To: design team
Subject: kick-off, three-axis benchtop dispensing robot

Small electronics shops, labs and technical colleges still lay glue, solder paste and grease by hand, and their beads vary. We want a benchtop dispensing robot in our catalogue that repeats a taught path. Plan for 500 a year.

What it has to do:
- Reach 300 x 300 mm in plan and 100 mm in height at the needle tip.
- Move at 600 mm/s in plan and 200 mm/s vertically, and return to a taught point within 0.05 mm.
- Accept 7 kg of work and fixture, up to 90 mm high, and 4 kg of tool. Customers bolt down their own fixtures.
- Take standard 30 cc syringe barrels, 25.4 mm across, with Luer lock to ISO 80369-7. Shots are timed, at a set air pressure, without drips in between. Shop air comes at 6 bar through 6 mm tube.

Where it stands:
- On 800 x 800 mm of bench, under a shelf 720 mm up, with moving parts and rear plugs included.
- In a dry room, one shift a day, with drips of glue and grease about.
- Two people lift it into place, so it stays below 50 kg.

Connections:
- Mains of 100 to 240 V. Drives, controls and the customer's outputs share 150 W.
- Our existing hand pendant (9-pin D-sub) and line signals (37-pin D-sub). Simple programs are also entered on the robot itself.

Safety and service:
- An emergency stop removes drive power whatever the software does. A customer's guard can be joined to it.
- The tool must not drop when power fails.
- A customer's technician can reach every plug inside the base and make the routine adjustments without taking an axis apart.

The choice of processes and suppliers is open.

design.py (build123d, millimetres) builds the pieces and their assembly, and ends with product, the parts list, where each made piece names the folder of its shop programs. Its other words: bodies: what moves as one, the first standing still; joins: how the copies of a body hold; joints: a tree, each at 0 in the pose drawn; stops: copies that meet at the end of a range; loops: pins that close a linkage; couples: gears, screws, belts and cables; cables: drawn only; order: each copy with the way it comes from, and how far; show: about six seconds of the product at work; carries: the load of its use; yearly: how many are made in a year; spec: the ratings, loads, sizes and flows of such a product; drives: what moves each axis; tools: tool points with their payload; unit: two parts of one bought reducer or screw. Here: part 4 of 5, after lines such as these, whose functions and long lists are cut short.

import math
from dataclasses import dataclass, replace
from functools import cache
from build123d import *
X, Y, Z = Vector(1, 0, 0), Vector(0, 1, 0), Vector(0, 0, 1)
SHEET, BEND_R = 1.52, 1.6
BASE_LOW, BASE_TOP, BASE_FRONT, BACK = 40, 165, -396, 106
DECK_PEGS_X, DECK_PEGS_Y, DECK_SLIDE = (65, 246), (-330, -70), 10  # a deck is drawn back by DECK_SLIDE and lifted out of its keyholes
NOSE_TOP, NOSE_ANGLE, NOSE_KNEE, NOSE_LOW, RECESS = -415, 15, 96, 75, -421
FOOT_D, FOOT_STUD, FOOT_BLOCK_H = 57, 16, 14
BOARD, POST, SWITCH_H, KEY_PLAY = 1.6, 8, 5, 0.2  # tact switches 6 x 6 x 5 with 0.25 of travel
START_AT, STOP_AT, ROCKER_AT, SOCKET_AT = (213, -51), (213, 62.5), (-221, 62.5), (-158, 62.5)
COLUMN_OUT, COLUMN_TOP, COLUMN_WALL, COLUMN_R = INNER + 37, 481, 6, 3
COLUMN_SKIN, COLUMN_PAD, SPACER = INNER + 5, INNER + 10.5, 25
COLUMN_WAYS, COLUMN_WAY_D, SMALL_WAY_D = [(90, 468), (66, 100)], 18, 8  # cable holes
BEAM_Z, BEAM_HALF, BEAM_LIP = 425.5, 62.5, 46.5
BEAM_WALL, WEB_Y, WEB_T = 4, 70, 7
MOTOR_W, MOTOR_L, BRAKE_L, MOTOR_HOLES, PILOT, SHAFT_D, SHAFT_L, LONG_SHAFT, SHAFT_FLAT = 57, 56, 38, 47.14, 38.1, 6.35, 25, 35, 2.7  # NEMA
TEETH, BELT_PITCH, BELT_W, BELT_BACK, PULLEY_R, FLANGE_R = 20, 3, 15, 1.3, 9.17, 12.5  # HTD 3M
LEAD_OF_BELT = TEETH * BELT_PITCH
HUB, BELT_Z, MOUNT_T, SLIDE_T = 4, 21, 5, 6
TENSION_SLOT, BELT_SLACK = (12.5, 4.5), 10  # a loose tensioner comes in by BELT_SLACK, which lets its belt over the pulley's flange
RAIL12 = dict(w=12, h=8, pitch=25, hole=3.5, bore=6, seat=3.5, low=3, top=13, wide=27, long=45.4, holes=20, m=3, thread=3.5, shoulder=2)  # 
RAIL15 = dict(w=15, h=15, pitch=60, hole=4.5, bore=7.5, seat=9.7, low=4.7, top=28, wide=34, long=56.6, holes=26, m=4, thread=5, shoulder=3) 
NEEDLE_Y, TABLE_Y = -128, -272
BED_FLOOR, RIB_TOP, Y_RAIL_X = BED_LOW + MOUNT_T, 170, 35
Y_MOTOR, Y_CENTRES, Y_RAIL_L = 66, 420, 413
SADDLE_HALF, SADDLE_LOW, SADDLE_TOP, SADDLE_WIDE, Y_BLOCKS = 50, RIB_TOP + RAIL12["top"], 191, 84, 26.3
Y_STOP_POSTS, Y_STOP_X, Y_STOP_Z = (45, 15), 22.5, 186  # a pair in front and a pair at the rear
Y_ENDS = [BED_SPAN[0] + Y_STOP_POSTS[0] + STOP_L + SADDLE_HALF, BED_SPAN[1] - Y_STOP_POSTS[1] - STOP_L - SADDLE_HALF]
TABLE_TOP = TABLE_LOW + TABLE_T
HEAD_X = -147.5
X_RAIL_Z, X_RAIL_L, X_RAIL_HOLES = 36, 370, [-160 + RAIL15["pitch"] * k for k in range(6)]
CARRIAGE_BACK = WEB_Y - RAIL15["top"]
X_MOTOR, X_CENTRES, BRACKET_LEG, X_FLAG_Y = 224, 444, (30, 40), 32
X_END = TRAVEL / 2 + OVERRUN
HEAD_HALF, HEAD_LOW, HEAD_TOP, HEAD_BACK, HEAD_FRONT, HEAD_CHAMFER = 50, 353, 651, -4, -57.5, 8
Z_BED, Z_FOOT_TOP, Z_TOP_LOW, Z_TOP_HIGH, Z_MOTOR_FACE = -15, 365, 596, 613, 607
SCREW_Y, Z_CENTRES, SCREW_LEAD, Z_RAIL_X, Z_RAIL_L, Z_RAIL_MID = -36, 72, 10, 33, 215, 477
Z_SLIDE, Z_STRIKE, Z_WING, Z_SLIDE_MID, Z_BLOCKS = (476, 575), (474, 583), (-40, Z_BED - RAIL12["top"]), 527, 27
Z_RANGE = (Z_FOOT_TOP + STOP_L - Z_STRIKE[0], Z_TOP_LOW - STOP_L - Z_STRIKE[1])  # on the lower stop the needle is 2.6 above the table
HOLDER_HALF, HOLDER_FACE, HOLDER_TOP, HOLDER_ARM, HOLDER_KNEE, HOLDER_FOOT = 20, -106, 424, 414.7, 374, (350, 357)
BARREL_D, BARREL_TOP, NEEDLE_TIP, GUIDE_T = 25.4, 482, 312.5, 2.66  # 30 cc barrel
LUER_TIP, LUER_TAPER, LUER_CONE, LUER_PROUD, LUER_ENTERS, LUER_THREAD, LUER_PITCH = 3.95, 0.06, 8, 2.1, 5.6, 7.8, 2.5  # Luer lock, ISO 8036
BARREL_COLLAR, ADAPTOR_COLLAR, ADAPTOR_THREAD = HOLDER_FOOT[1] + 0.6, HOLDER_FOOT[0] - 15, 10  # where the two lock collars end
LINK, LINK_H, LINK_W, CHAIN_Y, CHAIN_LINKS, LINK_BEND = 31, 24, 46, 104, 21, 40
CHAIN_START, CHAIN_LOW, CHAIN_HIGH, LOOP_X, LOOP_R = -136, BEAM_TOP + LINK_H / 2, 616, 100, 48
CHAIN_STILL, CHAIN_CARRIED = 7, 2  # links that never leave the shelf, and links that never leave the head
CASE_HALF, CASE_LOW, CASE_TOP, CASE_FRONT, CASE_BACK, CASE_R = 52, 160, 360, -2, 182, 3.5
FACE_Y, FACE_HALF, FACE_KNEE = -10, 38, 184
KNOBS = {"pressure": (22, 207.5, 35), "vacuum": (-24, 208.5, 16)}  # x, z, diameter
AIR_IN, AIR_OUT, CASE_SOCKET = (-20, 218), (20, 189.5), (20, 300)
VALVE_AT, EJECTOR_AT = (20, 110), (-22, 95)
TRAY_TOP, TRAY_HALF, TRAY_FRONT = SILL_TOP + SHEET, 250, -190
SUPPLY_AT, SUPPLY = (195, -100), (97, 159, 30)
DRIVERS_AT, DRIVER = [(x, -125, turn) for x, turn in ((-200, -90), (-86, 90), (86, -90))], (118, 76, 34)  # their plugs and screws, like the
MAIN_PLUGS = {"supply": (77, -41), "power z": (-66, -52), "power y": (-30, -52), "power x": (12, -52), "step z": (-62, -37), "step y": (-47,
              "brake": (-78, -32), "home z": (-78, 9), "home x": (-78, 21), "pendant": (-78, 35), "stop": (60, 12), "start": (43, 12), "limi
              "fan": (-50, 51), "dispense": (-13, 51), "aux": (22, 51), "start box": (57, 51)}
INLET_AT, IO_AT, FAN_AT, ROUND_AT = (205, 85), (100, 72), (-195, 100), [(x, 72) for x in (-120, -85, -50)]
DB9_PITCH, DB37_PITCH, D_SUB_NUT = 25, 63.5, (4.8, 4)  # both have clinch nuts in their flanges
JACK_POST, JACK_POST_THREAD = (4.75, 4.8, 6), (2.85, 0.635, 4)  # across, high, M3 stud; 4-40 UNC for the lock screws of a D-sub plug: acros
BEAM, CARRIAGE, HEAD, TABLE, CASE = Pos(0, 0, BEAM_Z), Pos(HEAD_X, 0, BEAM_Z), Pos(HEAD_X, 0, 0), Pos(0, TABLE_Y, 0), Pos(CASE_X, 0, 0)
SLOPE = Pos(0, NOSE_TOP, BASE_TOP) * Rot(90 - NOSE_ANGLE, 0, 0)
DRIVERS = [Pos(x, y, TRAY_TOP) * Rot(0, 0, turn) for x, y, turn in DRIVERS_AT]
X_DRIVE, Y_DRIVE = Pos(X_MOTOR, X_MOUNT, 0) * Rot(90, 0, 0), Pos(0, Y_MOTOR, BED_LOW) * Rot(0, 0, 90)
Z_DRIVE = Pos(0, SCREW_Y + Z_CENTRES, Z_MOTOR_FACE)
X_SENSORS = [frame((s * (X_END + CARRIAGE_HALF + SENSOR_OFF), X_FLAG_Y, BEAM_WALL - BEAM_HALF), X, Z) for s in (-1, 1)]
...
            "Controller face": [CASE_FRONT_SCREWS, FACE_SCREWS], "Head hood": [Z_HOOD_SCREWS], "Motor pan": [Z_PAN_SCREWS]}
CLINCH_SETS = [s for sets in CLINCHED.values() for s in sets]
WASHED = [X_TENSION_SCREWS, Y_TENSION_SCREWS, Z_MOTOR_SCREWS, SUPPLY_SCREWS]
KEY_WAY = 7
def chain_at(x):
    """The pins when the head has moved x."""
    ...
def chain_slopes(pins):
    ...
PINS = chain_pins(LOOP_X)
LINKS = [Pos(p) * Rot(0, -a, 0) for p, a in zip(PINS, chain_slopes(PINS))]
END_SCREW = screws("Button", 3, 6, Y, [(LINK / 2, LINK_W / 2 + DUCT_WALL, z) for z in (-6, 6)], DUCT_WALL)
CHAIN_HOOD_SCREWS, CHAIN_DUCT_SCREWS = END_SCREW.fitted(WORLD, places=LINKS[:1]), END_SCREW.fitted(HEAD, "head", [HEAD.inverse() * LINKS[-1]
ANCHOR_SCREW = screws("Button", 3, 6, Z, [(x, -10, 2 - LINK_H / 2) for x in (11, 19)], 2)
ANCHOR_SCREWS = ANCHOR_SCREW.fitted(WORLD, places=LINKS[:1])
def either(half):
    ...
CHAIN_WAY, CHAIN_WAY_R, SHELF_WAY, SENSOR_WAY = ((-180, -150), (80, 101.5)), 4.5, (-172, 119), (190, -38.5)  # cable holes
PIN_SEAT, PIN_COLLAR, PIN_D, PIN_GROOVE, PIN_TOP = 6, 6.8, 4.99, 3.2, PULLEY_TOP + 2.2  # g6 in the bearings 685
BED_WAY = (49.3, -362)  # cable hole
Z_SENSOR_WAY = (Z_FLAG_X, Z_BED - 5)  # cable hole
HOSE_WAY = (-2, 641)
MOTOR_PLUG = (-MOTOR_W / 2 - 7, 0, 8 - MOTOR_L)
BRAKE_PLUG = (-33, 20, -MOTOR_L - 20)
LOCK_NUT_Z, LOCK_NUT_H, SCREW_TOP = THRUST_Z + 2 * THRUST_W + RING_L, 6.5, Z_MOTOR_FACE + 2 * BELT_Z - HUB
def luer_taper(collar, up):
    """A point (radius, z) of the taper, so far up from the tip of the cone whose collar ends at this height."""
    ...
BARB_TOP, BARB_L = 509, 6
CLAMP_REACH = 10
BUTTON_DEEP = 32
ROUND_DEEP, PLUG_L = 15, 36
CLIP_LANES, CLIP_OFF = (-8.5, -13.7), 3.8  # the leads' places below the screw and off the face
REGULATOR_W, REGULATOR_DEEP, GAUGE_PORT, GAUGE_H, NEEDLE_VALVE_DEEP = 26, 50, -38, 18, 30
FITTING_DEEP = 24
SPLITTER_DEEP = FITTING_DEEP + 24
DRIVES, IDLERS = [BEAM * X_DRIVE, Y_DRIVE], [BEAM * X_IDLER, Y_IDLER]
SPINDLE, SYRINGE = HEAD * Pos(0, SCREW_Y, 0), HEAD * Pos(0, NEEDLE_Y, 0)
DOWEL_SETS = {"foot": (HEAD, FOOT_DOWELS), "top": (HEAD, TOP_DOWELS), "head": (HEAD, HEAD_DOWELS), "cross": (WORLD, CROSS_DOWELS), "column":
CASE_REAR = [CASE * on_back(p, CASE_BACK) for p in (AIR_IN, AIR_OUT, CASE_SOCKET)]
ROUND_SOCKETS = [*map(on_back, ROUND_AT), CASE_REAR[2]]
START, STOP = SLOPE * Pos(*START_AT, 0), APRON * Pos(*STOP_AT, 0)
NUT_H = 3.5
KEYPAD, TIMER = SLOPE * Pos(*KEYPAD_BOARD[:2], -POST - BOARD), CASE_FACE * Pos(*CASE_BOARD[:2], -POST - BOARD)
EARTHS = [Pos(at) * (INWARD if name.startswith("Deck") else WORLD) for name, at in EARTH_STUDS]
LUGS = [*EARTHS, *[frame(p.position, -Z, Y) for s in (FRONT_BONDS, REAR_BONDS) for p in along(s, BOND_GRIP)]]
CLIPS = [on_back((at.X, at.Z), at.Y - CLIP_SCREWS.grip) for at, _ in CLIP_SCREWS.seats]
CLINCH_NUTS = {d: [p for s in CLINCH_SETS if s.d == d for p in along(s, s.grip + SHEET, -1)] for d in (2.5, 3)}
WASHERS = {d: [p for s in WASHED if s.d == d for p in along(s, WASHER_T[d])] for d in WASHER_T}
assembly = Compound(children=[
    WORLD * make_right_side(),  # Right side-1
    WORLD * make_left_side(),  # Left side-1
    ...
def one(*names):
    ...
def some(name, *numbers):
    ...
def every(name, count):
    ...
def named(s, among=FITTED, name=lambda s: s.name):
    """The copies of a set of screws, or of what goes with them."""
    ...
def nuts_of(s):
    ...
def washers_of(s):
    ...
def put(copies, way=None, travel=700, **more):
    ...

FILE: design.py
def by_way(names, s):
    ways = {}
    for name, (_, out) in zip(names, s.seats):
        ways.setdefault(tuple(round(v, 5) for v in out), []).append(name)
    return ways


def tighten(*sets, then=()):
    """One step for each set of screws and each way that their heads look; then: the rest of the way out of a closed room."""
    steps = []
    for s in sets:
        if s in WASHED:
            steps.append(put(washers_of(s), s.seats[0][1], 5))
        steps += [put(names, path=[tuple(Vector(way) * (s.length + s.sink + 1)), *then]) if then else put(names, way, s.length + s.sink + 1) for way, names in by_way(named(s), s).items()]
    return steps


def clinch(*sets, then=()):
    return [put(names, path=[tuple(Vector(way) * -2), *then]) if then else put(names, -Vector(way), 5) for s in sets for way, names in by_way(nuts_of(s), s).items()]


def earth(k):
    out = Plane(EARTHS[k - 1]).z_dir
    return [put(f"Earth stud-{k}", -out, 12), put(f"Earth lug-{k}", out, 15), put(f"Toothed washer-{k}", out, 15), put(f"Nut M4-{k}", out, 15)]


def bond(s, first):
    numbers = range(first, first + len(s.seats))
    return [put(some("Earth lug", *numbers), Y, 10), put(some("Toothed washer", *numbers), Y, 10), *tighten(s)]


def dowels(key):
    names = [k for k, (_, pins) in DOWEL_SETS.items() for _ in pins]
    return [f"Dowel-{n + 1}" for n, k in enumerate(names) if k == key]


def group(name, *steps):
    return {"group": name, "steps": list(steps)}


def point(place, *at):
    return (place * Pos(*at)).position


def thread(male, d, pitch, a, b):
    return {"male": male, "d": d, "pitch": pitch, "from": tuple(a), "to": tuple(b)}


def stem_thread(male, d, pitch, lo, hi):
    return [thread(male, d, pitch, (0, 0, lo), (0, 0, hi))]


def luer_thread(male, collar):
    """The lugs on a socket, or the thread in the collar that takes them."""
    return stem_thread(male, LUER_THREAD, LUER_PITCH, collar, luer_taper(collar, LUER_ENTERS if male else LUER_CONE)[1])


def round_socket(pins):
    return bought(f"round socket GX16, {pins} pins", "zinc", "nickel", 12, threads=stem_thread(True, 16, 1, 0, -9) + stem_thread(True, 16, 1, 1.5, 7))


def d_sub(pins, pitch, finish, grams):
    return bought(f"D-sub {pins} socket with M3 clinch nuts", "PBT-GF30", finish, grams, threads=[thread(False, 3, PITCH[3], (x, 0, 0), (x, 0, -D_SUB_NUT[1])) for x in either(pitch / 2)])


def made(material, finish, *names):
    return {name: {"folder": name.lower().replace(" ", "_"), "material": material, "finish": finish} for name in names}


def bought(name, material, finish, grams, **more):
    return {"bought": name, "material": material, "finish": finish, "grams": grams, **more}


def guide_threads(size):
    return [thread(False, size["m"], PITCH[size["m"]], p, Vector(p) - Z * size["thread"]) for p in square(size["holes"], size["top"])]


def panel_nut(d, grams, finish="nickel"):
    return bought(f"panel nut M{d}x1", "brass C360", finish, grams, threads=stem_thread(False, d, 1, 0, NUT_H))


def hex_spacer(length, stud, d=3):
    return bought(f"hex spacer M{d} x {length:g}, male-female", "brass C360", "nickel", round(length * d / 14, 1), threads=stem_thread(True, d, PITCH[d], 0, -stud) + stem_thread(False, d, PITCH[d], length, length - 7.5))


def bush(hole, grams):
    return bought(f"snap bush for a hole of {hole}", "PA6", "black plastic", grams)


PLATE_STOCK, PROFILE, STEEL, HARD = "aluminium 6061-T6", "aluminium 6063-T6", "steel DC01", "bearing steel 100Cr6"
DARK, GREY, WHITE, SATIN = "#4b4b4e paint", "#606063 paint", "#f3f3f3 paint", "aluminium"
MOTOR_THREADS = [thread(False, 4, 0.7, p, Vector(p) - Z * 6) for p in square(MOTOR_HOLES)]
STEPPER, BRAKE_STEPPER = f"stepper motor NEMA 23, 57 x 56, 1.2 N m, 2.8 A, shaft {LONG_SHAFT} long", "stepper motor NEMA 23, 57 x 56, 1.2 N m, 2.8 A, with power-off brake 1 N m, 24 V 4 W"
BALL_SCREW, CHAIN, THRUST = "ball screw 1210 with flanged nut", "drag chain 20 x 37, pitch 31, end pieces with brass inserts and tie combs", "angular contact bearing 708, 8 x 22 x 7"
REGULATOR, NEEDLE_VALVE = "panel pressure regulator 0.07 to 7 bar, relieving", "panel needle valve"
FOOT, OUTBOARD = "levelling foot 57 mm with non-slip rubber pad, M8 stud", "flanged ball bearing FR188-ZZ, 6.35 x 12.7 x 4.76"
SMALL_LCD, CASE_LCD = "colour display module 2.8 inch 5 V 0.4 W", "colour display module 2.4 inch 5 V 0.3 W"

PIECES = {
    **made(PROFILE, DARK, "Right side", "Left side", "Right column", "Left column", "Beam", "Chain duct", "Chain hood"),
    **made(PROFILE, SATIN, "Bed"), **made(PROFILE, WHITE, "Beam strip"),
    **made(PLATE_STOCK, DARK, "Right corner cap", "Left corner cap", "Right column cap", "Left column cap"),
    **made(PLATE_STOCK, SATIN, "Cross member", "Socket recess", "Foot block", "Strip post", "Motor bracket", "Idler bracket", "Carriage", "Tension slide", "Bearing bracket", "Belt block", "Belt cap", "End block", "Saddle", "Carrier",
           "Table", "Back plate", "Foot plate", "Top plate", "Retainer", "Slide", "Cheek", "Tool plate", "Syringe holder", "Guide ring", "Pressure knob", "Vacuum knob"),
    **made(STEEL, GREY, "Deck", "Controller chassis", "Controller cover", "Controller face", "Controller bracket"),
    **made(STEEL, DARK, "Tray", "Table guard"), **made("aluminium 5052-H32", DARK, "Bottom plate", "Beam cover", "Right column cover", "Left column cover", "Column hatch"),
    **made(STEEL, WHITE, "Front panel", "Right head cover", "Left head cover", "Head strip", "Head hood", "Motor pan"),
    **made("stainless steel 304", "stainless steel", "Bed cover"),  # half-hard strip, so that a hand leaning on it leaves no set
    **made("stainless steel 304", "stainless steel", "Flag"), **made("stainless steel 303", "stainless steel", "Bearing spacer", "Deck peg"), **made("alloy steel 42CrMo4", "blackened steel", "Idler pin"),
    **made("PET", "#55555c plastic", "Keypad overlay"), **made("PET", "#606063 plastic", "Controller overlay"),
    **made("silicone", "#c6c6c6 rubber", "Key mat"), **made("silicone", "#3c3c3e rubber", "Controller key mat"),
    **made("FR4", "green plastic", "Main board", "Keypad board", "Timer board"),
    **{s.name: {"bought": f"{HEADS[s.kind][0]} M{s.d:g}x{s.length:g}"} for s in FITTED},
    # Screws that clamp less than their diameter of sheet stretch too little to stay tight; a nylon patch holds them, also after a cover has been off
    **{s.name: {"bought": f"{HEADS[s.kind][0]} M{s.d:g}x{s.length:g} with nylon thread lock patch, DIN 267-28"} for s in FITTED if s.kind == "Button" and s.grip < s.d},
    "Flat screw M4x12": {"bought": "ISO10642 M4x12", "finish": "stainless steel"}, "Flat screw M3x12": {"bought": "ISO10642 M3x12", "finish": "stainless steel"},
    "Deck stud": {"bought": "STUD M3x10", "finish": GREY}, "Earth stud": {"bought": "STUD M4x10"}, "Standoff": {"bought": f"STANDOFF M3x{POST}"},
    "Nut M3": {"bought": "ISO10511 M3"}, "Nut M4": {"bought": "ISO4032 M4"}, "Nut M8": {"bought": "ISO4032 M8", "finish": "blackened steel"},
    **{f"Clinch nut M{d:g}": {"bought": f"CLINCH M{d:g}"} for d in CLINCH_NUTS}, **{f"Washer M{d}": {"bought": f"ISO7089 M{d}"} for d in WASHERS},
    "Lock nut": bought("ball screw lock nut M8x1 with brass-tipped set screw", "steel C45", "blackened steel", 6, threads=stem_thread(False, 8, 1, 0, LOCK_NUT_H)),
    "Dowel": {"bought": f"ISO2338 {DOWEL_D}x{DOWEL_L}"}, "Long dowel": {"bought": f"ISO2338 {DOWEL_D}x{LONG_DOWEL}"}, "Clip": {"bought": f"DIN6799 {PIN_GROOVE}"},
    "Idler bearing inner": {"bought": "BEARING 685"}, "Idler bearing outer": {"bought": "BEARING 685"}, "Foot bearing inner": {"bought": "BEARING 688"}, "Foot bearing outer": {"bought": "BEARING 688"},
    "Idler sleeve": bought("spacer sleeve 5 x 7 x 8", "stainless steel 304", "stainless steel", 1.2),
    "Thrust bearing inner": bought(THRUST, HARD, "steel", 4), "Thrust bearing outer": bought(THRUST, HARD, "steel", 8),
    "Outboard bearing inner": bought(OUTBOARD, HARD, "steel", 0.8), "Outboard bearing outer": bought(OUTBOARD, HARD, "steel", 1.8),
    "Panel nut M19": panel_nut(19, 4), "Panel nut M16": panel_nut(16, 3.2), "Panel nut M12": panel_nut(12, 1.6), "Panel nut M10": panel_nut(10, 2.6, "brass"),
    "Cover spacer": hex_spacer(SPACER, 6), "Sensor spacer": hex_spacer(RIB_TOP - BED_FLOOR, 5), "Front stop post": hex_spacer(Y_STOP_POSTS[0], 6, 4), "Rear stop post": hex_spacer(Y_STOP_POSTS[1], 6, 4),
    "Foot": bought(FOOT, "PA6-GF30", "#1c1c1c plastic", 70, threads=stem_thread(True, 8, 1.25, BASE_LOW - 6.8, BASE_LOW + FOOT_STUD)), "Foot pad": bought(FOOT, "rubber NBR", "black rubber", 6),
    "Rubber stop": bought("rubber stop 10 x 10, 90 Shore A, M4 stud", "rubber", "black rubber", 2, threads=stem_thread(True, 4, 0.7, 0, -6)),
    "Large cable bush": bush("18", 0.6), "Small cable bush": bush("8 in a 7 wall", 0.2), "Bed bush": bush("8 in a 5 wall", 0.2),
    "Beam bush": bush("30 x 21.5", 0.6), "Window bush": bush("12 x 20", 0.3),
    "Cable clip": bought("screw-down clip for two 5 mm leads", "PA6 V0", "white plastic", 1), "Controller foot": {"bought": "FOOT 12x4", "finish": "#606063 rubber"},
    "Toothed washer": bought("toothed lock washer DIN 6798 A4.3", "spring steel", "zinc steel", 0.14),
    "Grommet": bought("grommet 4 x 7", "rubber", "black rubber", 0.3),
    "Hole plug": bought(f"snap-in plug for a hole of {KEY_WAY}, sheet 0.8 to 1.6", "PA6", "white plastic", 0.2),
    "X rail": bought(f"linear guide rail HSR15 x {X_RAIL_L}", HARD, "steel", 528), "Y rail": bought(f"linear guide rail MGN12 x {Y_RAIL_L}", HARD, "steel", 263), "Z rail": bought(f"linear guide rail MGN12 x {Z_RAIL_L}", HARD, "steel", 143),
    "Large guide block": bought("linear guide ball block HSR15R", HARD, "steel", 180, threads=guide_threads(RAIL15)),
    "Small guide block": bought("linear guide ball block MGN12H", HARD, "steel", 54, threads=guide_threads(RAIL12)),
    "Motor": bought(STEPPER, "mild steel S235", "black paint", 520, threads=MOTOR_THREADS), "Motor rotor": bought(STEPPER, "steel C45", "steel", 178),
    "Brake motor": bought(BRAKE_STEPPER, "mild steel S235", "black paint", 900, threads=MOTOR_THREADS), "Brake motor rotor": bought(BRAKE_STEPPER, "steel C45", "steel", 175),
    "Pulley": bought("timing pulley HTD 3M, 20 teeth, bore 6.35", PLATE_STOCK, SATIN, 13, threads=[thread(False, 3, 0.5, way * 8 + Z * at.Z, way * SHAFT_D / 2 + Z * at.Z) for at, way in SET_SCREW.seats]),
    "Idler": bought("timing idler HTD 3M, 20 teeth, bore 11", PLATE_STOCK, SATIN, 9),
    **{f"{axis} belt": bought(f"timing belt HTD {2 * centres + LEAD_OF_BELT}-3M-{BELT_W}", "rubber", "black rubber", round(centres / 12)) for axis, centres in (("X", X_CENTRES), ("Y", Y_CENTRES), ("Z", Z_CENTRES))},
    "Ball screw": bought(BALL_SCREW, "alloy steel 42CrMo4", "steel", 215, threads=stem_thread(True, 8, 1, LOCK_NUT_Z - 1.5, LOCK_NUT_Z + LOCK_NUT_H)), "Ball nut": bought(BALL_SCREW, HARD, "steel", 130),
    "Home sensor": bought("slotted optical sensor 24 V 0.4 W", "PBT-GF30", "black plastic", 3),
    "Chain link": bought(CHAIN, "PA6-GF30", "#2c2c2e plastic", 8),
    "Chain end": bought(CHAIN, "PA6-GF30", "#2c2c2e plastic", 9, threads=[thread(False, 3, 0.5, (at.X, LINK_W / 2, at.Z), (at.X, LINK_W / 2 - 4.5, at.Z)) for at, _ in END_SCREW.seats]),
    "Syringe barrel": bought("dispensing syringe barrel 30 cc, Luer lock", "PP", "clear", 12, threads=luer_thread(False, BARREL_COLLAR)), "Syringe piston": bought("syringe piston 30 cc", "HDPE", "white plastic", 2),
    "Air cap": bought("syringe air adaptor 30 cc with O-ring", "acetal (POM)", "#8c8c8e plastic", 14),
    "Luer adaptor": bought(f"Luer lock bulkhead adaptor M{ADAPTOR_THREAD}, female to male", "stainless steel 303", "stainless steel", 13,
                           threads=stem_thread(True, ADAPTOR_THREAD, PITCH[ADAPTOR_THREAD], HOLDER_FOOT[0], HOLDER_FOOT[1] - 0.5) + luer_thread(True, BARREL_COLLAR) + luer_thread(False, ADAPTOR_COLLAR)),
    "Needle": bought("dispensing needle 16 gauge, Luer lock", "stainless steel 304", "stainless steel", 1.5, threads=luer_thread(True, ADAPTOR_COLLAR)),
    "Clamp screw": bought("knurled thumb screw M4 x 10", "stainless steel 303", "stainless steel", 6, threads=stem_thread(True, 4, 0.7, 0, -CLAMP_REACH)),
    "Ring screw": bought("knurled thumb screw with collar M3 x 8", "stainless steel 303", "stainless steel", 5, threads=stem_thread(True, 3, 0.5, 0, -8)),
    "Keypad display": bought(SMALL_LCD, "PC", "black plastic", 18), "Keypad screen": bought(SMALL_LCD, "glass", "#cfe4f5 plastic", 10),
    "Controller display": bought(CASE_LCD, "PC", "#262628 plastic", 20), "Controller screen": bought(CASE_LCD, "glass", "#8f8fe6 plastic", 8),
    "Start button": bought("push button 19 mm, 24 V 2 A", "stainless steel 304", "stainless steel", 22, threads=stem_thread(True, 19, 1, 0, -12)),
    "Stop button": bought("emergency stop switch 16 mm, latching, two break contacts, 24 V 3 A", "PC", "#e01212 plastic", 16, threads=stem_thread(True, 16, 1, 0, -12)),
    "Mains switch": bought("rocker switch, two poles, 250 V 10 A, snap-in", "PA6 V0", "#262626 plastic", 9),
    "Mains inlet": bought("IEC C14 inlet with fuse T4A and filter, 250 V", "PA6-GF30 V0", "black plastic", 60),
    "Pendant socket": d_sub(9, DB9_PITCH, "#12707e plastic", 7), "IO socket": d_sub(37, DB37_PITCH, "nickel", 20),
    "Jack post": bought("D-sub jack post 4-40 UNC, 4.8 high, M3 x 6 stud with thread lock patch", "brass C360", "nickel", 0.9,
                        threads=stem_thread(True, 3, PITCH[3], 0, -JACK_POST[2]) + stem_thread(False, *JACK_POST_THREAD[:2], JACK_POST[1], JACK_POST[1] - JACK_POST_THREAD[2])),
    "Round socket": round_socket(3), "Aux socket": round_socket(4), "Start box socket": round_socket(6),
    "Round plug": bought("round plug GX16, 3 pins, with cable clamp", "zinc", "nickel", 15, threads=stem_thread(False, 16, 1, 2, 7)),
    "Bridging plug": bought("round plug GX16, 6 pins, both stop loops bridged", "zinc", "nickel", 15, threads=stem_thread(False, 16, 1, 2, 7)),  # until a guard or start box takes its place
    "Dust cap": bought("screw cap for a spare GX16 socket", "zinc", "nickel", 5, threads=stem_thread(False, 16, 1, 2, 7)),
    "Fan": bought("fan 60 x 15, 24 V 1.5 W", "PBT-GF30", "black plastic", 40),
    "Power supply": bought("enclosed power supply 100 to 240 V in, 24 V 6.5 A 150 W out", "aluminium 5052-H32", SATIN, 480, threads=[thread(False, 3, 0.5, (*p, 0), (*p, 4)) for p in SUPPLY_HOLES]),
    "Stepper driver": bought("microstep driver 24 V, 4.2 A peak", PROFILE, "black paint", 230), "Earth lug": bought("ring terminal M4", "copper", "tin", 1.5),
    "Regulator": bought(REGULATOR, "aluminium A380", SATIN, 95, threads=[*stem_thread(True, 16, 1, -SHEET, 6), thread(False, 5, 0.8, (0, REGULATOR_W / 2, GAUGE_PORT), (0, REGULATOR_W / 2 - 6, GAUGE_PORT))]),
    "Regulator stem": bought(REGULATOR, "brass C360", "brass", 7),
    "Pressure sensor": bought("pressure sensor 0 to 10 bar, 24 V 0.4 W, 1 to 5 V out, M5 with gasket", "PBT-GF30", "black plastic", 5, threads=stem_thread(True, 5, 0.8, 0, -4.5)),
    "Vacuum valve": bought(NEEDLE_VALVE, "brass C360", "brass", 55, threads=stem_thread(True, 10, 1, -SHEET, 6)), "Vacuum valve stem": bought(NEEDLE_VALVE, "brass C360", "brass", 7),
    "Solenoid valve": bought("3/2 solenoid valve 24 V 2.5 W, 7 bar", "aluminium A380", SATIN, 85), "Ejector": bought("vacuum ejector with silencer", "PBT-GF30", "black plastic", 20),
    "Air inlet": bought("push-in bulkhead fitting for 6 mm tube", "brass C360", "nickel", 20, threads=stem_thread(True, 12, 1, 0, 8 - FITTING_DEEP)),
    "Air outlet": bought("push-in bulkhead fitting for 4 mm tube", "brass C360", "nickel", 22, threads=stem_thread(True, 12, 1, 0, 8 - FITTING_DEEP)),
    "Air splitter": bought("plug-in Y fitting 6 to 2 x 4 mm", "PBT-GF30", "white plastic", 6),
}

LINK_NAMES = ["Chain end-1", *every("Chain link", CHAIN_LINKS - 2), "Chain end-2"]
ROLLING = range(CHAIN_STILL, CHAIN_LINKS - CHAIN_CARRIED)
LINK_BODIES = ["frame" if k < CHAIN_STILL else f"chain link {k}" if k in ROLLING else "head" for k in range(CHAIN_LINKS)]
THRUST_RINGS = [some(f"Thrust bearing {ring}", 1, 2) for ring in ("inner", "outer")]

BODIES = {
    "frame": [],
    "table": one("Saddle", "Carrier", "Table") + some("Small guide block", 1, 2, 3, 4) + ["Belt block-2", "Belt cap-2", "Flag-3"],
    "head": one("Carriage", "Belt block", "Belt cap", "Back plate", "Foot plate", "Top plate", "Retainer", "Foot bearing outer", "Brake motor", "Z belt", "Right head cover", "Left head cover", "Head strip", "Head hood",
                "Motor pan", "Grommet", "Chain duct", "Window bush") + every("Large guide block", 2) + every("Flag", 2) + every("Z rail", 2) + THRUST_RINGS[1] + some("Rubber stop", 5, 6) + ["Home sensor-4"]
            + dowels("foot") + dowels("top") + dowels("head") + LINK_NAMES[-CHAIN_CARRIED:] + some("Hole plug", 3, 4, 5, 6, 7),
    "slide": one("Slide", "Ball nut", "Tool plate", "Syringe holder", "Guide ring", "Ring screw", "Clamp screw", "Syringe barrel", "Syringe piston", "Air cap", "Luer adaptor", "Needle")
             + every("Cheek", 2) + some("Small guide block", 5, 6, 7, 8) + ["Flag-4"],
    "x rotor": ["Motor rotor-1", "Pulley-1", "Outboard bearing inner-1"], "x idler": ["Idler-1", *some("Idler bearing outer", 1, 2)],
    "y rotor": ["Motor rotor-2", "Pulley-2", "Outboard bearing inner-2"], "y idler": ["Idler-2", *some("Idler bearing outer", 3, 4)],
    "z rotor": ["Brake motor rotor-1", "Pulley-3"], "z screw": one("Ball screw", "Foot bearing inner", "Bearing spacer", "Lock nut") + THRUST_RINGS[0] + ["Pulley-4"],
    "pressure knob": one("Regulator stem", "Pressure knob"), "vacuum knob": one("Vacuum valve stem", "Vacuum knob"),
    **{LINK_BODIES[k]: [LINK_NAMES[k]] for k in ROLLING},
}
for fitted in FITTED:
    BODIES[fitted.body] += named(fitted) + (nuts_of(fitted) if fitted in CLINCH_SETS else []) + (washers_of(fitted) if fitted in WASHED else [])


def hinge(name, on, place, **more):
    return {"name": name, "type": "hinge", "on": on, "moves": name, "at": tuple(place.position), "axis": tuple(Plane(place).z_dir), **more}


def chain_bends(pins):
    slopes = chain_slopes(pins)
    return {k: slopes[k] - slopes[k - 1] for k in ROLLING}


X_RANGE, Y_RANGE = [s * X_END - HEAD_X for s in (-1, 1)], [y - TABLE_Y for y in Y_ENDS]
BENDS = chain_bends(PINS)
JOINTS = [
    {"name": "x", "type": "slide", "on": "frame", "moves": "head", "at": (HEAD_X, CARRIAGE_BACK, BEAM_Z), "axis": (1, 0, 0), "range": X_RANGE},
    {"name": "y", "type": "slide", "on": "frame", "moves": "table", "at": (0, TABLE_Y, SADDLE_LOW), "axis": (0, 1, 0), "range": Y_RANGE},
    {"name": "z", "type": "slide", "on": "head", "moves": "slide", "at": (HEAD_X, SCREW_Y, Z_SLIDE_MID), "axis": (0, 0, 1), "range": Z_RANGE},
    *[hinge(f"{axis} {part}", "frame", places[k] * Pos(0, 0, BELT_Z)) for k, axis in enumerate("xy") for part, places in (("rotor", DRIVES), ("idler", IDLERS))],
    hinge("z rotor", "head", HEAD * Z_DRIVE * Pos(0, 0, BELT_Z)), hinge("z screw", "head", SPINDLE * Pos(0, 0, Z_TOP_LOW)),
    hinge("pressure knob", "frame", CASE * KNOB_PLACES["pressure"], holds_by=one("Regulator", "Regulator stem")),
    hinge("vacuum knob", "frame", CASE * KNOB_PLACES["vacuum"], holds_by=one("Vacuum valve", "Vacuum valve stem")),
    *[hinge(LINK_BODIES[k], LINK_BODIES[k - 1], Pos(PINS[k]) * Rot(90, 0, 0), limp=True, range=[-BENDS[k], LINK_BEND - BENDS[k]]) for k in ROLLING],
]


def run(d, *corners, body="frame", finish="black rubber"):
    """A cable along a line of corners, each rounded with three and a half diameters where there is room."""
    at = [Vector(p) for p in corners]
    ways = [(b - a).normalized() for a, b in zip(at, at[1:])]
    wants = [0, *(3.5 * d * math.tan(math.radians(a.get_angle(b)) / 2) for a, b in zip(ways, ways[1:])), 0]
    room = [min(1, 0.98 * (b - a).length / (wants[k] + wants[k + 1] + 1e-9)) for k, (a, b) in enumerate(zip(at, at[1:]))]
    marks = [(at[0], ways[0])]
    for k in range(1, len(at) - 1):
        reach = wants[k] * min(room[k - 1], room[k])
        marks += [(at[k] - ways[k - 1] * reach, ways[k - 1]), (at[k] + ways[k] * reach, ways[k])]
    marks.append((at[-1], ways[-1]))
    kept = [m for k, m in enumerate(marks) if k in (0, len(marks) - 1) or min((m[0] - marks[k - 1][0]).length, (m[0] - marks[-1][0]).length) > 1.5]
    return {"d": d, "finish": finish, "through": [[body, tuple(p), tuple(way)] for p, way in kept]}


def joined(*parts):
    return {**parts[0], "through": [mark for part in parts for mark in part["through"]]}


def in_chain(lane):
    return {"through": [[body, tuple(point(p, LINK / 2, lane - CHAIN_Y, 0)), tuple(Plane(p).x_dir)] for body, p in zip(LINK_BODIES, LINKS)]}


def in_head(d, *corners):
    return run(d, *[point(HEAD, *p) for p in corners], body="head")


def above(p, z):
    return p[0], p[1], z


def plug(name):
    return tuple(point(MAIN, *MAIN_PLUGS[name], BOARD + PLUG_H))


def driver_plug(axis, kind):
    return tuple(point(DRIVERS["zyx".index(axis)], {"step": -32, "power": 9, "motor": 33}[kind], DRIVER[1] / 2 + 5, 26))


def terminal(x):
    return SUPPLY_AT[0] + x, SUPPLY_AT[1] + SUPPLY[1] / 2 - 8, TRAY_TOP + 18


def arch(d, a, b, z, finish="black rubber"):
    return run(d, a, above(a, z), above(b, z), b, finish=finish)


def up_column(start, hand, dy, dz):
    """From a plug on the tray into a column, up its channel and into the beam's rear chamber."""
    (top_y, top_z), (low_y, low_z), x = *COLUMN_WAYS, hand * (COLUMN_OUT - 9 - dz)
    past_inlet = [(236, 15, low_z + 12)] if hand > 0 else []
    return [start, above(start, low_z + 12), *past_inlet, (hand * 232, low_y + dy, low_z + dz), (x, low_y + dy, low_z + dz), (x, low_y + dy, 400), (x, top_y + dy, 440), (x, top_y + dy, top_z + dz)]


def to_chain(d, start, dy, dz, lane):
    top_y, top_z = COLUMN_WAYS[0]
    x = CHAIN_WAY[0][0] + 12
    return joined(run(d, *up_column(start, -1, dy, dz), (-215, top_y + dy, top_z + dz), (x, lane, top_z - 4), (x, lane, CHAIN_LOW), (CHAIN_START - 6, lane, CHAIN_LOW)), in_chain(lane))


def to_x_sensor(name, hand):
    top_y, top_z = COLUMN_WAYS[0]
    x, z, tower = hand * SENSOR_WAY[0], BEAM_Z + SENSOR_WAY[1], point(BEAM * X_SENSORS[hand > 0], 0, 6.4, 14)
    return run(3, *up_column(plug(name), hand, 3.5, -3.5), (hand * 150, top_y + 3.5, top_z - 3.5), (hand * 150, 97, z), (x, 97, z), (x, WEB_Y - 12, z), tower + Y * 7, tower)


def in_case(d, *corners, finish="clear"):
    return run(d, *[point(CASE, *p) for p in corners], finish=finish)


def from_front(d, place, deep, name, z):
    a, b = point(place, 0, 0, -deep), point(place, 0, 0, -deep - 35)
    return run(d, a, b, (b.X, -290, z), above(plug(name), z), plug(name))


def through_clips(lane, start, end):
    """A mains lead from the tray's right side, along the middle cross member, to the rocker switch."""
    y, z = tuple(point(CLIPS[0], 0, CLIP_LANES[lane], CLIP_OFF))[1:]
    return run(5, *start, (start[-1][0], y + 40, z), (start[-1][0], y, z), (end + 40, y, z), (end, y, 100), (end, -340, ROCKER_AT[1]), (end, ROCKER_BACK, ROCKER_AT[1]))


def earth_wire(*corners):
    return run(2.5, *corners, finish="#9ab520 rubber")


def to_deck(lug, bond):
    """With a hanging loop, so that the deck can be drawn back until its stud is in reach."""
    return earth_wire(bond, bond - Z * 16, (bond.X, 30, bond.Z - 16), (bond.X, 30, 148), (lug.X + 22, 30, 148), (lug.X + 22, 50, 122), (lug.X + 22, lug.Y, 122), lug + X * 22, lug)


def from_rear(d, a, name):
    return run(d, a, (a[0], a[1] - 4.5 * d, a[2]), above(plug(name), 88), plug(name))


PLUG_H = 6
KEYPAD_PLUG, TIMER_PLUGS = (50, -16), {"supply": (18, 40), "valve": (18, 20), "sensor": (18, -26)}  # on the boards' backs
INLET_BACK, ROCKER_BACK = BACK + SHEET - 45, RECESS + 18
MAINS_LUG, TRAY_LUG, BOTTOM_LUG, PANEL_LUG, RIGHT_DECK_LUG, LEFT_DECK_LUG, PANEL_BOND, BOTTOM_BOND, FRAME_BOND, RIGHT_DECK_BOND, LEFT_DECK_BOND = [point(p, 16, 0, 2) for p in LUGS]
HOSE_LOOP = [["head", (HEAD_X + 84, -50, 645), (0, -1, 0)], ["slide", (HEAD_X + 32, NEEDLE_Y - 6, 632), (-0.8, 0, -0.6)], ["slide", (HEAD_X, NEEDLE_Y, BARB_TOP), (0, 0, -1)]]  # slack for the whole Z stroke
PORT_Z, DISPENSE_SOCKET = CASE_LOW + SHEET + 12, point(CASE_REAR[2], 0, 0, PLUG_L)
SPLIT_Y, (REG_X, REG_Z, _), (VAC_X, VAC_Z, _) = CASE_BACK - SPLITTER_DEEP, *KNOBS.values()
REG_BACK, VAC_BACK = FACE_Y + REGULATOR_DEEP + 8, FACE_Y + NEEDLE_VALVE_DEEP + 8
TIMER_ENDS = {k: tuple(point(CASE.inverse() * TIMER, *p, -PLUG_H)) for k, p in TIMER_PLUGS.items()}
VALVE_LEAD = [TIMER_ENDS["valve"], (TIMER_ENDS["valve"][0], 50, TIMER_ENDS["valve"][2]), (*VALVE_AT, 260), (*VALVE_AT, CASE_LOW + SHEET + 62)]
AIR_OUTLET = point(CASE_REAR[1], 0, 0, 12)

# Earth:  from the inlet to a stud of its own on the tray; from a second stud to the supply and the frame, whose seats are bare metal.
#         Each deck, the bottom plate and the front panel has a stud, and a lead of its own from a cross member.
# Rails:  mains 100 to 240 V, 3 A: inlet with fuse and filter, rocker switch, supply.
#         24 V, 6.5 A: supply to the main board's blade fuse. A 1 A fuse feeds the sensors, the fan and the 5 V converter (1 A) for processor, step buffers, keypad board and pendant.
#         A self-resetting fuse of 0.5 A feeds the stop loops and the customer's inputs, which all have optocouplers.
#         24 V behind the stop relays and their soft start: the three drivers (1.6 A each from the rail, 2.8 A a phase), and, on a self-resetting fuse each,
#         the brake (0.17 A) with the dispense controller (0.3 A), and the customer's outputs, which a limiter keeps to 0.5 A.
# Motors: X by driver 3 up the right column; Y by driver 2 under the bed; Z by driver 1 up the left column and through the chain. Each driver has a supply and a buffered step lead from the main board.
# Brake:  a transistor on the main board, by a lead beside the Z motor's. Sensors: four inputs of the main board. Fan: its own plug.
# Stop:   each contact carries the coil of one of two force-guided relays in series, by way of the start box socket, where a guard or a second stop joins both loops.
#         The relays hold themselves; they come in again only on the start button, and only if both have dropped out. The processor reads the rail behind them.
# Air:    the timer board switches the solenoid valve and reads the pressure sensor.
CABLES = [
    through_clips(0, [(INLET_AT[0], INLET_BACK, 93), (INLET_AT[0], -70, 93)], ROCKER_AT[0] - 5),
    through_clips(1, [terminal(22), above(terminal(22), 100), (terminal(22)[0], -80, 100)], ROCKER_AT[0] + 5),
    earth_wire((INLET_AT[0], INLET_BACK, 74), (INLET_AT[0], MAINS_LUG.Y, 74), MAINS_LUG + X * 16, MAINS_LUG),
    earth_wire(TRAY_LUG, TRAY_LUG + X * 22, (TRAY_LUG.X + 22, -10, 86), above(terminal(0), 86), terminal(0)),
    earth_wire(TRAY_LUG, TRAY_LUG + X * 14, (TRAY_LUG.X + 14, TRAY_LUG.Y, 76), FRAME_BOND - Z * 22, FRAME_BOND),
    to_deck(RIGHT_DECK_LUG, RIGHT_DECK_BOND), to_deck(LEFT_DECK_LUG, LEFT_DECK_BOND),
    earth_wire(BOTTOM_BOND, BOTTOM_BOND - Z * 40, (BOTTOM_LUG.X + 24, BOTTOM_LUG.Y + 50, 90), BOTTOM_LUG + X * 24, BOTTOM_LUG),
    earth_wire(PANEL_BOND, PANEL_BOND - Z * 60, (PANEL_LUG.X + 22, -380, 54), PANEL_LUG + X * 22, PANEL_LUG),
    arch(5, terminal(-28), plug("supply"), 92, "red rubber"),
    *[arch(4, plug(f"power {axis}"), driver_plug(axis, "power"), 94, "red rubber") for axis in "xyz"],
    *[arch(3.5, plug(f"step {axis}"), driver_plug(axis, "step"), 89, "grey rubber") for axis in "xyz"],
    run(5, *up_column(driver_plug("x", "motor"), 1, -3.5, 3.5), (165, 86.5, 471.5), (165, point(DRIVES[0], *MOTOR_PLUG).Y, BEAM_Z), point(DRIVES[0], *MOTOR_PLUG)),
    run(5, driver_plug("y", "motor"), above(driver_plug("y", "motor"), 103), (0, -10, 103), point(Y_DRIVE, *MOTOR_PLUG)),
    joined(to_chain(5, driver_plug("z", "motor"), -3.5, 3.5, 89), in_head(5, (-10, 89, CHAIN_HIGH), (-34, 89, 612), (-34, 36, 612), (-34, 36, Z_MOTOR_FACE + MOTOR_PLUG[2] + 5))),
    joined(to_chain(3.5, plug("brake"), 3.5, 3.5, 94.5), in_head(3.5, (-10, 94.5, CHAIN_HIGH), (-39, 94.5, 612), (-39, 56, 612), (-39, 56, 575), (-31, 56, Z_MOTOR_FACE + BRAKE_PLUG[2] + 4))),
    joined(to_chain(3, plug("home z"), -3.5, -3.5, 98.5), in_head(3, (-10, 98.5, CHAIN_HIGH), (-39, 98.5, 618), (-39, 55, 618), (-32, 20, 628), (*Z_SENSOR_WAY, 628), (*Z_SENSOR_WAY, Z_SENSOR.position.Z + 3.5))),
    to_x_sensor("home x", -1), to_x_sensor("limit x", 1),
    run(3, point(Y_SENSOR, -3.5, -3, 4), (*BED_WAY, RIB_TOP + 4), (*BED_WAY, 108), above(plug("home y"), 108), plug("home y")),
    from_front(4, STOP, BUTTON_DEEP, "stop", 110), from_front(3.5, START, BUTTON_DEEP, "start", 97), from_front(4, PENDANT, 9, "pendant", 106),
    from_front(4, KEYPAD * Pos(*KEYPAD_PLUG, 0), PLUG_H, "keypad", 104),
    *[from_rear(3.5, tuple(point(p, 0, 0, -ROUND_DEEP)), name) for p, name in zip(ROUND_SOCKETS, ("dispense", "aux", "start box"))],
    from_rear(5, tuple(point(on_back(IO_AT, BACK), 0, 0, -9)), "io"), from_rear(2.5, tuple(point(on_back(FAN_AT), -27, -20, -SHEET - 15)), "fan"),
    run(5, point(ROUND_SOCKETS[0], 0, 0, PLUG_L), (ROUND_AT[0][0], 175, ROUND_AT[0][1]), (DISPENSE_SOCKET.X + 30, 245, 200), DISPENSE_SOCKET + Y * 27, DISPENSE_SOCKET),
    in_case(2.5, TIMER_ENDS["sensor"], (REG_X, FACE_Y - GAUGE_PORT, TIMER_ENDS["sensor"][2]), (REG_X, FACE_Y - GAUGE_PORT, REG_Z + REGULATOR_W / 2 + GAUGE_H), finish="black rubber"),
    in_case(3.5, (CASE_SOCKET[0], CASE_BACK - ROUND_DEEP, CASE_SOCKET[1]), (CASE_SOCKET[0], 120, CASE_SOCKET[1]), (TIMER_ENDS["supply"][0], 50, TIMER_ENDS["supply"][2]), TIMER_ENDS["supply"], finish="black rubber"),
    *[in_case(1.8, *[Vector(p) + X * dx for p in VALVE_LEAD], finish=colour) for dx, colour in ((-1, "red rubber"), (1, "black rubber"))],
    # Air: inlet to regulator to valve to outlet to syringe; inlet to needle valve to ejector, whose vacuum stands on the valve's exhaust.
    in_case(4, (AIR_IN[0] + 6, SPLIT_Y, AIR_IN[1]), (AIR_IN[0] + 6, 100, AIR_IN[1]), (REG_X - 6, 68, REG_Z), (REG_X - 6, REG_BACK, REG_Z)),
    in_case(4, (AIR_IN[0] - 6, SPLIT_Y, AIR_IN[1]), (AIR_IN[0] - 6, 90, AIR_IN[1]), (VAC_X - 6, 55, VAC_Z), (VAC_X - 6, VAC_BACK, VAC_Z)),
    in_case(4, (REG_X + 6, REG_BACK, REG_Z), (REG_X + 6, REG_BACK + 14, REG_Z), (VALVE_AT[0], VALVE_AT[1] - 38, PORT_Z), (VALVE_AT[0], VALVE_AT[1] - 24, PORT_Z)),
    in_case(4, (VAC_X + 6, VAC_BACK, VAC_Z), (VAC_X + 6, VAC_BACK + 14, VAC_Z), (EJECTOR_AT[0], EJECTOR_AT[1] - 38, PORT_Z), (EJECTOR_AT[0], EJECTOR_AT[1] - 24, PORT_Z)),
    in_case(4, (*EJECTOR_AT, PORT_Z + 16), (*EJECTOR_AT, PORT_Z + 31), (-8, 122, PORT_Z + 22), (-8, 150, PORT_Z), (VALVE_AT[0], 150, PORT_Z), (VALVE_AT[0], VALVE_AT[1] + 24, PORT_Z)),
    in_case(4, (VALVE_AT[0], VALVE_AT[1] + 24, AIR_OUT[1]), (AIR_OUT[0], CASE_BACK - FITTING_DEEP, AIR_OUT[1])),
    joined(run(4, AIR_OUTLET, AIR_OUTLET + Y * 22, (-255, 216, 215), (-245, SHELF_WAY[1], 290), (-245, SHELF_WAY[1], 400), (*SHELF_WAY, 450), (*SHELF_WAY, CHAIN_LOW + 3), (CHAIN_START - 6, 114, CHAIN_LOW), finish="clear"), in_chain(114),
           in_head(4, (-10, 114, CHAIN_HIGH), (-34.5, 114, 621), (-34.5, 58, 621), (-34.5, 30, HOSE_WAY[1]), (-34.5, *HOSE_WAY), (HEAD_HALF + 4, *HOSE_WAY)),
           {"through": HOSE_LOOP}),
]

SLOPE_OUT = Plane(SLOPE).z_dir


def motor_steps(name, k, out, grub, fixing, travel=90):
    return [group(name, put([f"Motor-{k}", f"Motor rotor-{k}"]), put(f"Pulley-{k}", out, 40), *tighten(grub)), put(f"@{name}", -out, travel), *tighten(fixing)]


def belt_steps(k, belt, down, out, grip, outboard):
    """The loose tensioner lies in the belt's far loop. The near loop goes over the pulley with slack, the tensioner is drawn back to its seat, and the bearing bracket goes on the shaft."""
    rings, along_belt = [[f"Idler bearing inner-{n}", f"Idler bearing outer-{n}"] for n in (2 * k - 1, 2 * k)], Plane(IDLERS[k - 1]).x_dir
    return [group(f"idler {k}", put(f"Idler-{k}"), put(rings[0], -out, 10), put(f"Idler sleeve-{k}", out, 15), put(rings[1], out, 10)),
            group(f"tensioner {k}", put(f"Tension slide-{k}"), put(f"Idler pin-{k}", out, 10), put(f"@idler {k}", out, 25), put(f"Clip-{k}", -along_belt, 20)),
            group(f"belt {k}", put(belt), put(f"@tensioner {k}", path=[tuple(along_belt * BELT_SLACK), tuple(-out * 30)]), put(f"Belt block-{k}", out, 30), put(f"Belt cap-{k}", down, 15), *tighten(grip)),
            put(f"@belt {k}", path=[tuple(along_belt * BELT_SLACK), tuple(out * 80)]),
            group(f"outboard {k}", put(f"Bearing bracket-{k}"), put([f"Outboard bearing inner-{k}", f"Outboard bearing outer-{k}"], -out, 30)), put(f"@outboard {k}", out, 60), *tighten(outboard)]


def member_steps(k, *more):
    right, left = dowels("cross")[2 * k - 2:2 * k]
    return group(f"member {k}", put(f"Cross member-{k}"), put(right, X, 15), put(left, -X, 15), *more)


def deck_steps(k):
    pegs = range(4 * k - 3, 4 * k + 1)
    return [group(f"deck {k}", put(f"Deck-{k}"), put(some("Deck stud", *pegs), Z, 15), put(some("Deck peg", *pegs), -Z, 15), *earth(4 + k)),
            put(f"@deck {k}", path=[(0, DECK_SLIDE, 0), (0, 0, 12), (0, 600, 0)])]


LOWER_RAIL, UPPER_RAIL = named(X_RAIL_SCREWS)[:len(X_RAIL_HOLES)], named(X_RAIL_SCREWS)[len(X_RAIL_HOLES):]
ON_CARRIAGE = ["Carriage-1", *every("Large guide block", 2), *every("Flag", 2), *dowels("head"), *named(X_GUIDE_SCREWS), *named(X_FLAG_SCREWS)]

# Studs, standoffs and clinch nuts go into their sheet before it is coated; here they are listed with its assembly
# Each belt is brought to its tension by its jack screw before the screws that lock it are tightened.
# All leads are plugged in from above while the decks are off; for service a deck comes off again after one screw.
ORDER = [
    group("y axis", put("Bed-1"), put("Bed bush-1", Z, 40), put(every("Y rail", 2), Z, 20), *tighten(Y_RAIL_SCREWS),
          put(some("Small guide block", 2, 4), -Y, 180), put(some("Small guide block", 1, 3), -Y, 130),
          *motor_steps("y motor", 2, Z, Y_SET_SCREWS, Y_MOTOR_SCREWS), *belt_steps(2, "Y belt-1", X, Z, Y_GRIP_SCREWS, Y_OUTBOARD_SCREWS),
          group("saddle", put("Saddle-1"), put("Flag-3", -Y, 20), *tighten(Y_FLAG_SCREWS)), put("@saddle", Z, 30), *tighten(Y_GUIDE_SCREWS),
          put(every("Sensor spacer", 2), Z, 35), put("Home sensor-3", Z, 20), *tighten(Y_SENSOR_SCREWS),
          group("front end", put("End block-1"), put(every("Front stop post", 2), Y, 10), put(some("Rubber stop", 7, 8), Y, 10)),
          group("rear end", put("End block-2"), put(every("Rear stop post", 2), -Y, 10), put(some("Rubber stop", 9, 10), -Y, 10)),
          put("@front end", -Y, 65), put("@rear end", Y, 35), *tighten(FRONT_END_SCREWS, REAR_END_SCREWS, Y_JACK, Y_TENSION_SCREWS, Y_CLAMP_SCREWS)),
    group("x axis", put("Beam-1"), put(some("Long dowel", 1, 2), X, 15), put(some("Long dowel", 3, 4), -X, 15), put("Beam bush-1", Z, 10), put(every("X rail", 2), -Y, 80), put(LOWER_RAIL, -Y, 80),
          group("carriage", put("Carriage-1"), put(dowels("head"), -Y, 15), put(every("Large guide block", 2), Y, 30), *tighten(X_GUIDE_SCREWS), put("Flag-1", -X, 20), put("Flag-2", X, 20), *tighten(X_FLAG_SCREWS)),
          put("@carriage", -X, 160), put(UPPER_RAIL[1:], -Y, 80), put(UPPER_RAIL[0], -Y, 80, aside={name: (RAIL15["pitch"], 0, 0) for name in ON_CARRIAGE}),  # tightened beside the carriage as it is run along
          put(every("Small cable bush", 2), Y, 45), put("Home sensor-1", -X, 70), put("Home sensor-2", X, 70), *tighten(X_SENSOR_SCREWS),
          group("idler bracket", put("Idler bracket-1"), put(some("Rubber stop", 1, 2), X, 15)), put("@idler bracket", -X, 80),
          group("motor bracket", put("Motor bracket-1"), put(some("Rubber stop", 3, 4), -X, 15)), put("@motor bracket", X, 80), *tighten(BRACKET_SCREWS),
          *motor_steps("x motor", 1, -Y, X_SET_SCREWS, X_MOTOR_SCREWS, 120)),
    group("z axis", put("Back plate-1"), put(dowels("foot"), -Z, 15), put(dowels("top"), Z, 15), put(every("Z rail", 2), -Y, 15), *tighten(Z_RAIL_SCREWS),
          group("foot plate", put("Foot plate-1"), put("Rubber stop-5", Z, 15)), put("@foot plate", -Z, 30), *tighten(Z_FOOT_SCREWS),
          put(some("Small guide block", 5, 7), Z, 135), put(some("Small guide block", 6, 8), Z, 80),
          group("slide", put("Slide-1"), put("Flag-4", Z, 20), *tighten(Z_FLAG_SCREWS)), put("@slide", -Y, 30), *tighten(Z_GUIDE_SCREWS), put("Home sensor-4", Z, 15), *tighten(Z_SENSOR_SCREWS),
          group("ball screw", put(one("Ball screw", "Ball nut")), put(one("Foot bearing inner", "Foot bearing outer"), -Z, 10)), put("@ball screw", Z, 260), *tighten(NUT_SCREWS),
          group("top plate", put("Top plate-1"), *[put([f"Thrust bearing inner-{k}", f"Thrust bearing outer-{k}"], -Z, 20) for k in (2, 1)], put("Retainer-1", -Z, 10), *tighten(RETAINER_SCREWS), put("Rubber stop-6", -Z, 15)),
          put("@top plate", Z, 70), *tighten(Z_TOP_SCREWS), put("Bearing spacer-1", Z, 40), put("Lock nut-1", Z, 35), put(one("Brake motor", "Brake motor rotor"), -Z, 290),
          # The short belt passes no flange: both pulleys lie in it as they go on their shafts
          group("z belt", put("Z belt-1"), put("Pulley-3", path=[(0, -20, 0), (0, 0, 30)]), put("Pulley-4", path=[(0, 20, 0), (0, 0, 30)])), put("@z belt", Z, 45),
          *tighten(SPINDLE_SET_SCREWS, Z_SET_SCREWS, Z_JACK, Z_MOTOR_SCREWS)),
    group("front", put("Front panel-1"), *clinch(PANEL_SCREWS, then=[(0, 0, -12), (0, 70, 0)]), *clinch(CHIN_SCREWS, then=[(0, 70, 0)]), *earth(4),
          put(some("Standoff", *range(1, 7)), SLOPE_OUT, 10), put("Keypad overlay-1", SLOPE_OUT, 10), put("Key mat-1", -SLOPE_OUT, 40),
          group("keypad", put("Keypad board-1"), put(one("Keypad display", "Keypad screen"), SLOPE_OUT, 5)), put("@keypad", path=[tuple(-SLOPE_OUT * 4), (0, 0, -12), (0, 70, 0)]),
          *tighten(KEYPAD_SCREWS, then=[(0, 0, -10), (0, 70, 0)]), put("Start button-1", SLOPE_OUT, 40), put("Panel nut M19-1", -SLOPE_OUT, 35), put("Stop button-1", -Y, 50), put("Panel nut M16-1", Y, 35),
          put("Mains switch-1", -Y, 35), group("recess", put("Socket recess-1"), put("Pendant socket-1", Y, 15), put(some("Jack post", 1, 2), -Y, 25)), put("@recess", Y, 30), *tighten(RECESS_SCREWS)),
    group("tray", put("Tray-1"), put(some("Standoff", *range(7, 13)), -Z, 10), *clinch(*CLINCHED["Tray"]), *earth(1), *earth(2), put("Power supply-1", Z, 30), *tighten(SUPPLY_SCREWS),
          put(every("Stepper driver", 3), Z, 30), *tighten(DRIVER_SCREWS), put("Main board-1", Z, 30), *tighten(MAIN_SCREWS), put("Mains inlet-1", Y, 50), put("IO socket-1", -Y, 10), *tighten(INLET_SCREWS), put(some("Jack post", 3, 4), Y, 10),
          put(one("Round socket", "Aux socket", "Start box socket"), Y, 20), put(some("Panel nut M16", 2, 3, 4), -Y, 15), put("Fan-1", -Y, 20), *tighten(FAN_SCREWS), put(every("Nut M3", 4), -Y, 10)),
    group("controller", put("Controller chassis-1"), *clinch(*CLINCHED["Controller chassis"]), put(every("Controller foot", 4), -Z, 10), put(one("Solenoid valve", "Ejector"), Z, 200), *tighten(AIR_PART_SCREWS), put(one("Air inlet", "Air outlet") + ["Round socket-2"], Y, 30),
          put(every("Panel nut M12", 2) + ["Panel nut M16-5"], -Y, 23), put("Air splitter-1", -Y, 16),
          group("controller face", put("Controller face-1"), *clinch(*CLINCHED["Controller face"]), put(some("Standoff", *range(13, 19)), -Y, 10), put("Controller overlay-1", -Y, 10), put("Controller key mat-1", Y, 30),
                group("timer", put("Timer board-1"), put(one("Controller display", "Controller screen"), -Y, 5)), put("@timer", Y, 30), *tighten(CASE_BOARD_SCREWS),
                put(one("Regulator", "Regulator stem"), Y, 45), put(one("Vacuum valve", "Vacuum valve stem"), Y, 45),
                put("Pressure sensor-1", path=[(0, 0, 6), (0, 40, 0)]), put(["Panel nut M16-6", "Panel nut M10-1"], -Y, 20), put(one("Pressure knob", "Vacuum knob"), -Y, 15), *tighten(*KNOB_SCREWS.values())),
          put("@controller face", -Y, 70), *tighten(FACE_SCREWS)),
    member_steps(1, *bond(FRONT_BONDS, 7)), member_steps(2, put(every("Cable clip", 2), Y, 15), *tighten(CLIP_SCREWS)), member_steps(3, put(dowels("bed"), Z, 15), *bond(REAR_BONDS, 9)),
    put("Left side-1"), *[put(f"@member {k}", X, 60) for k in (1, 2, 3)], put("Right side-1", X, 60), *tighten(CROSS_SCREWS, LEDGE_SCREWS),
    put(one("Right corner cap", "Left corner cap"), -Y, 30), *tighten(CAP_SCREWS), put(dowels("column"), Y, 15),
    put("@y axis", Z, 400), *tighten(BED_SCREWS), put("@front", -Y, 60), *tighten(PANEL_SCREWS), put("Bed cover-1", Z, 30), *tighten(Y_COVER_SCREWS), put(some("Hole plug", 1, 2), Z, 10),
    group("bottom", put("Bottom plate-1"), *earth(3)), put("@bottom", -Z, 20), *tighten(BOTTOM_SCREWS, CHIN_SCREWS),
    group("bridge", put("@x axis"), put("Right column-1", X, 30), put("Left column-1", -X, 30), *tighten(BEAM_SCREWS)),
    put("@bridge", Y, 130), *tighten(COLUMN_SCREWS), put(every("Foot block", 2), -Z, 20), *tighten(FOOT_BLOCK_SCREWS),
    *[step for k in range(1, 5) for step in (group(f"foot {k}", put([f"Foot-{k}", f"Foot pad-{k}"]), put(f"Nut M8-{k}", Z, 22)), put(f"@foot {k}", -Z, 20))],
    put("@tray", Y, 310), *tighten(TRAY_SCREWS),
    *belt_steps(1, "X belt-1", -Z, -Y, X_GRIP_SCREWS, X_OUTBOARD_SCREWS), *tighten(X_JACK, X_TENSION_SCREWS, X_CLAMP_SCREWS),
    put(some("Large cable bush", 1, 2), X, 45), put(some("Large cable bush", 3, 4), -X, 45),
    put(every("Strip post", 2), -Y, 25), *tighten(POST_SCREWS), put("Beam strip-1", -Y, 10), *tighten(STRIP_SCREWS),
    put(one("Right column cap", "Left column cap"), Z, 15), *tighten(COLUMN_CAP_SCREWS), put(every("Cover spacer", 5), X, 35), put(some("Cover spacer", *range(6, len(SPACERS) + 1)), -X, 35),
    put("Right column cover-1", X, 10), put("Left column cover-1", -X, 10), put("Column hatch-1", -X, 10), *tighten(COVER_SCREWS), put("Beam cover-1", Y, 10), *tighten(BEAM_COVER_SCREWS), put("Grommet-2", Z, 10),
    put("@z axis", -Y, 90), *tighten(HEAD_SCREWS), put("Head strip-1", -Y, 25), *tighten(Z_STRIP_SCREWS), put("Hole plug-3", -Y, 10),
    group("pan", put("Motor pan-1"), *clinch(Z_PAN_SCREWS)), put("@pan", Y, 150), group("hood", put("Head hood-1"), *clinch(Z_HOOD_SCREWS), put("Window bush-1", Y, 10), put(some("Hole plug", 4, 5, 6, 7), Z, 10)), put("@hood", Y, 150),
    put("Chain duct-1", Y, 20), *tighten(DUCT_SCREWS),
    group("right cover", put("Right head cover-1"), put("Grommet-1", X, 10)), put("@right cover", X, 25), put("Left head cover-1", -X, 25), *tighten(Z_SIDE_SCREWS, Z_PAN_SCREWS, Z_HOOD_SCREWS, Z_FRONT_SCREWS),
    put("Cheek-1", X, 15), put("Cheek-2", -X, 15), *tighten(CHEEK_SCREWS), put("Tool plate-1", -Y, 15), *tighten(PLATE_SCREWS),
    put("Chain end-1", Z, 40), *tighten(ANCHOR_SCREWS), *[put(name, in_place="opened") for name in LINK_NAMES[1:]], *tighten(CHAIN_DUCT_SCREWS), put("Chain hood-1", Z, 40), *tighten(CHAIN_HOOD_SCREWS),
    *deck_steps(1), *deck_steps(2), *tighten(DECK_SCREWS), put("Table guard-1", Y, 20), *tighten(GUARD_SCREWS),
    put("Carrier-1", Z, 20), *tighten(CARRIER_SCREWS), put("Table-1", Z, 20), *tighten(TABLE_SCREWS),
    put("Controller bracket-1", -X, 20), *tighten(HANGER_SCREWS), put("@controller", path=[(0, 0, 1.8), (-110, 0, 0)]), *tighten(SHELF_SCREWS, TIE_SCREWS),
    put("Controller cover-1", path=[(0, 0, 20), (-130, 0, 0)]), *tighten(CASE_FRONT_SCREWS, CASE_REAR_SCREWS), put(every("Round plug", 2) + one("Dust cap", "Bridging plug"), Y, 15),
    put("Syringe holder-1", -Y, 20), *tighten(HOLDER_SCREWS), put("Guide ring-1", -Y, 70), put("Ring screw-1", Z, 15), put("Luer adaptor-1", -Z, 20), put("Syringe barrel-1", Z, 150), put("Syringe piston-1", Z, 120),
    put("Air cap-1", Z, 25, turn={"at": (HEAD_X, NEEDLE_Y, BARREL_TOP), "axis": (0, 0, 1), "angle": 90}), put("Clamp screw-1", -Y, 15), put("Needle-1", -Z, 15),
]


def pose(x, y, z):
    bends = chain_bends(chain_at(x))
    return {"x": x, "y": y, "z": z, **{LINK_BODIES[k]: bends[k] - BENDS[k] for k in ROLLING}}


BEAD_R, BEAD_Y, BEAD_Z, BEAD_STEPS = 90, NEEDLE_Y - TABLE_Y, TABLE_TOP + 4 - NEEDLE_TIP, 40
BEAD = [(BEAD_R * (1 - math.cos(a)), BEAD_Y + BEAD_R * math.sin(a)) for a in (2 * math.pi * k / BEAD_STEPS for k in range(1, BEAD_STEPS + 1))]

product = {
    "name": "Three-axis benchtop dispensing robot",
    "yearly": 500,
    "pieces": PIECES,
    "bodies": BODIES,
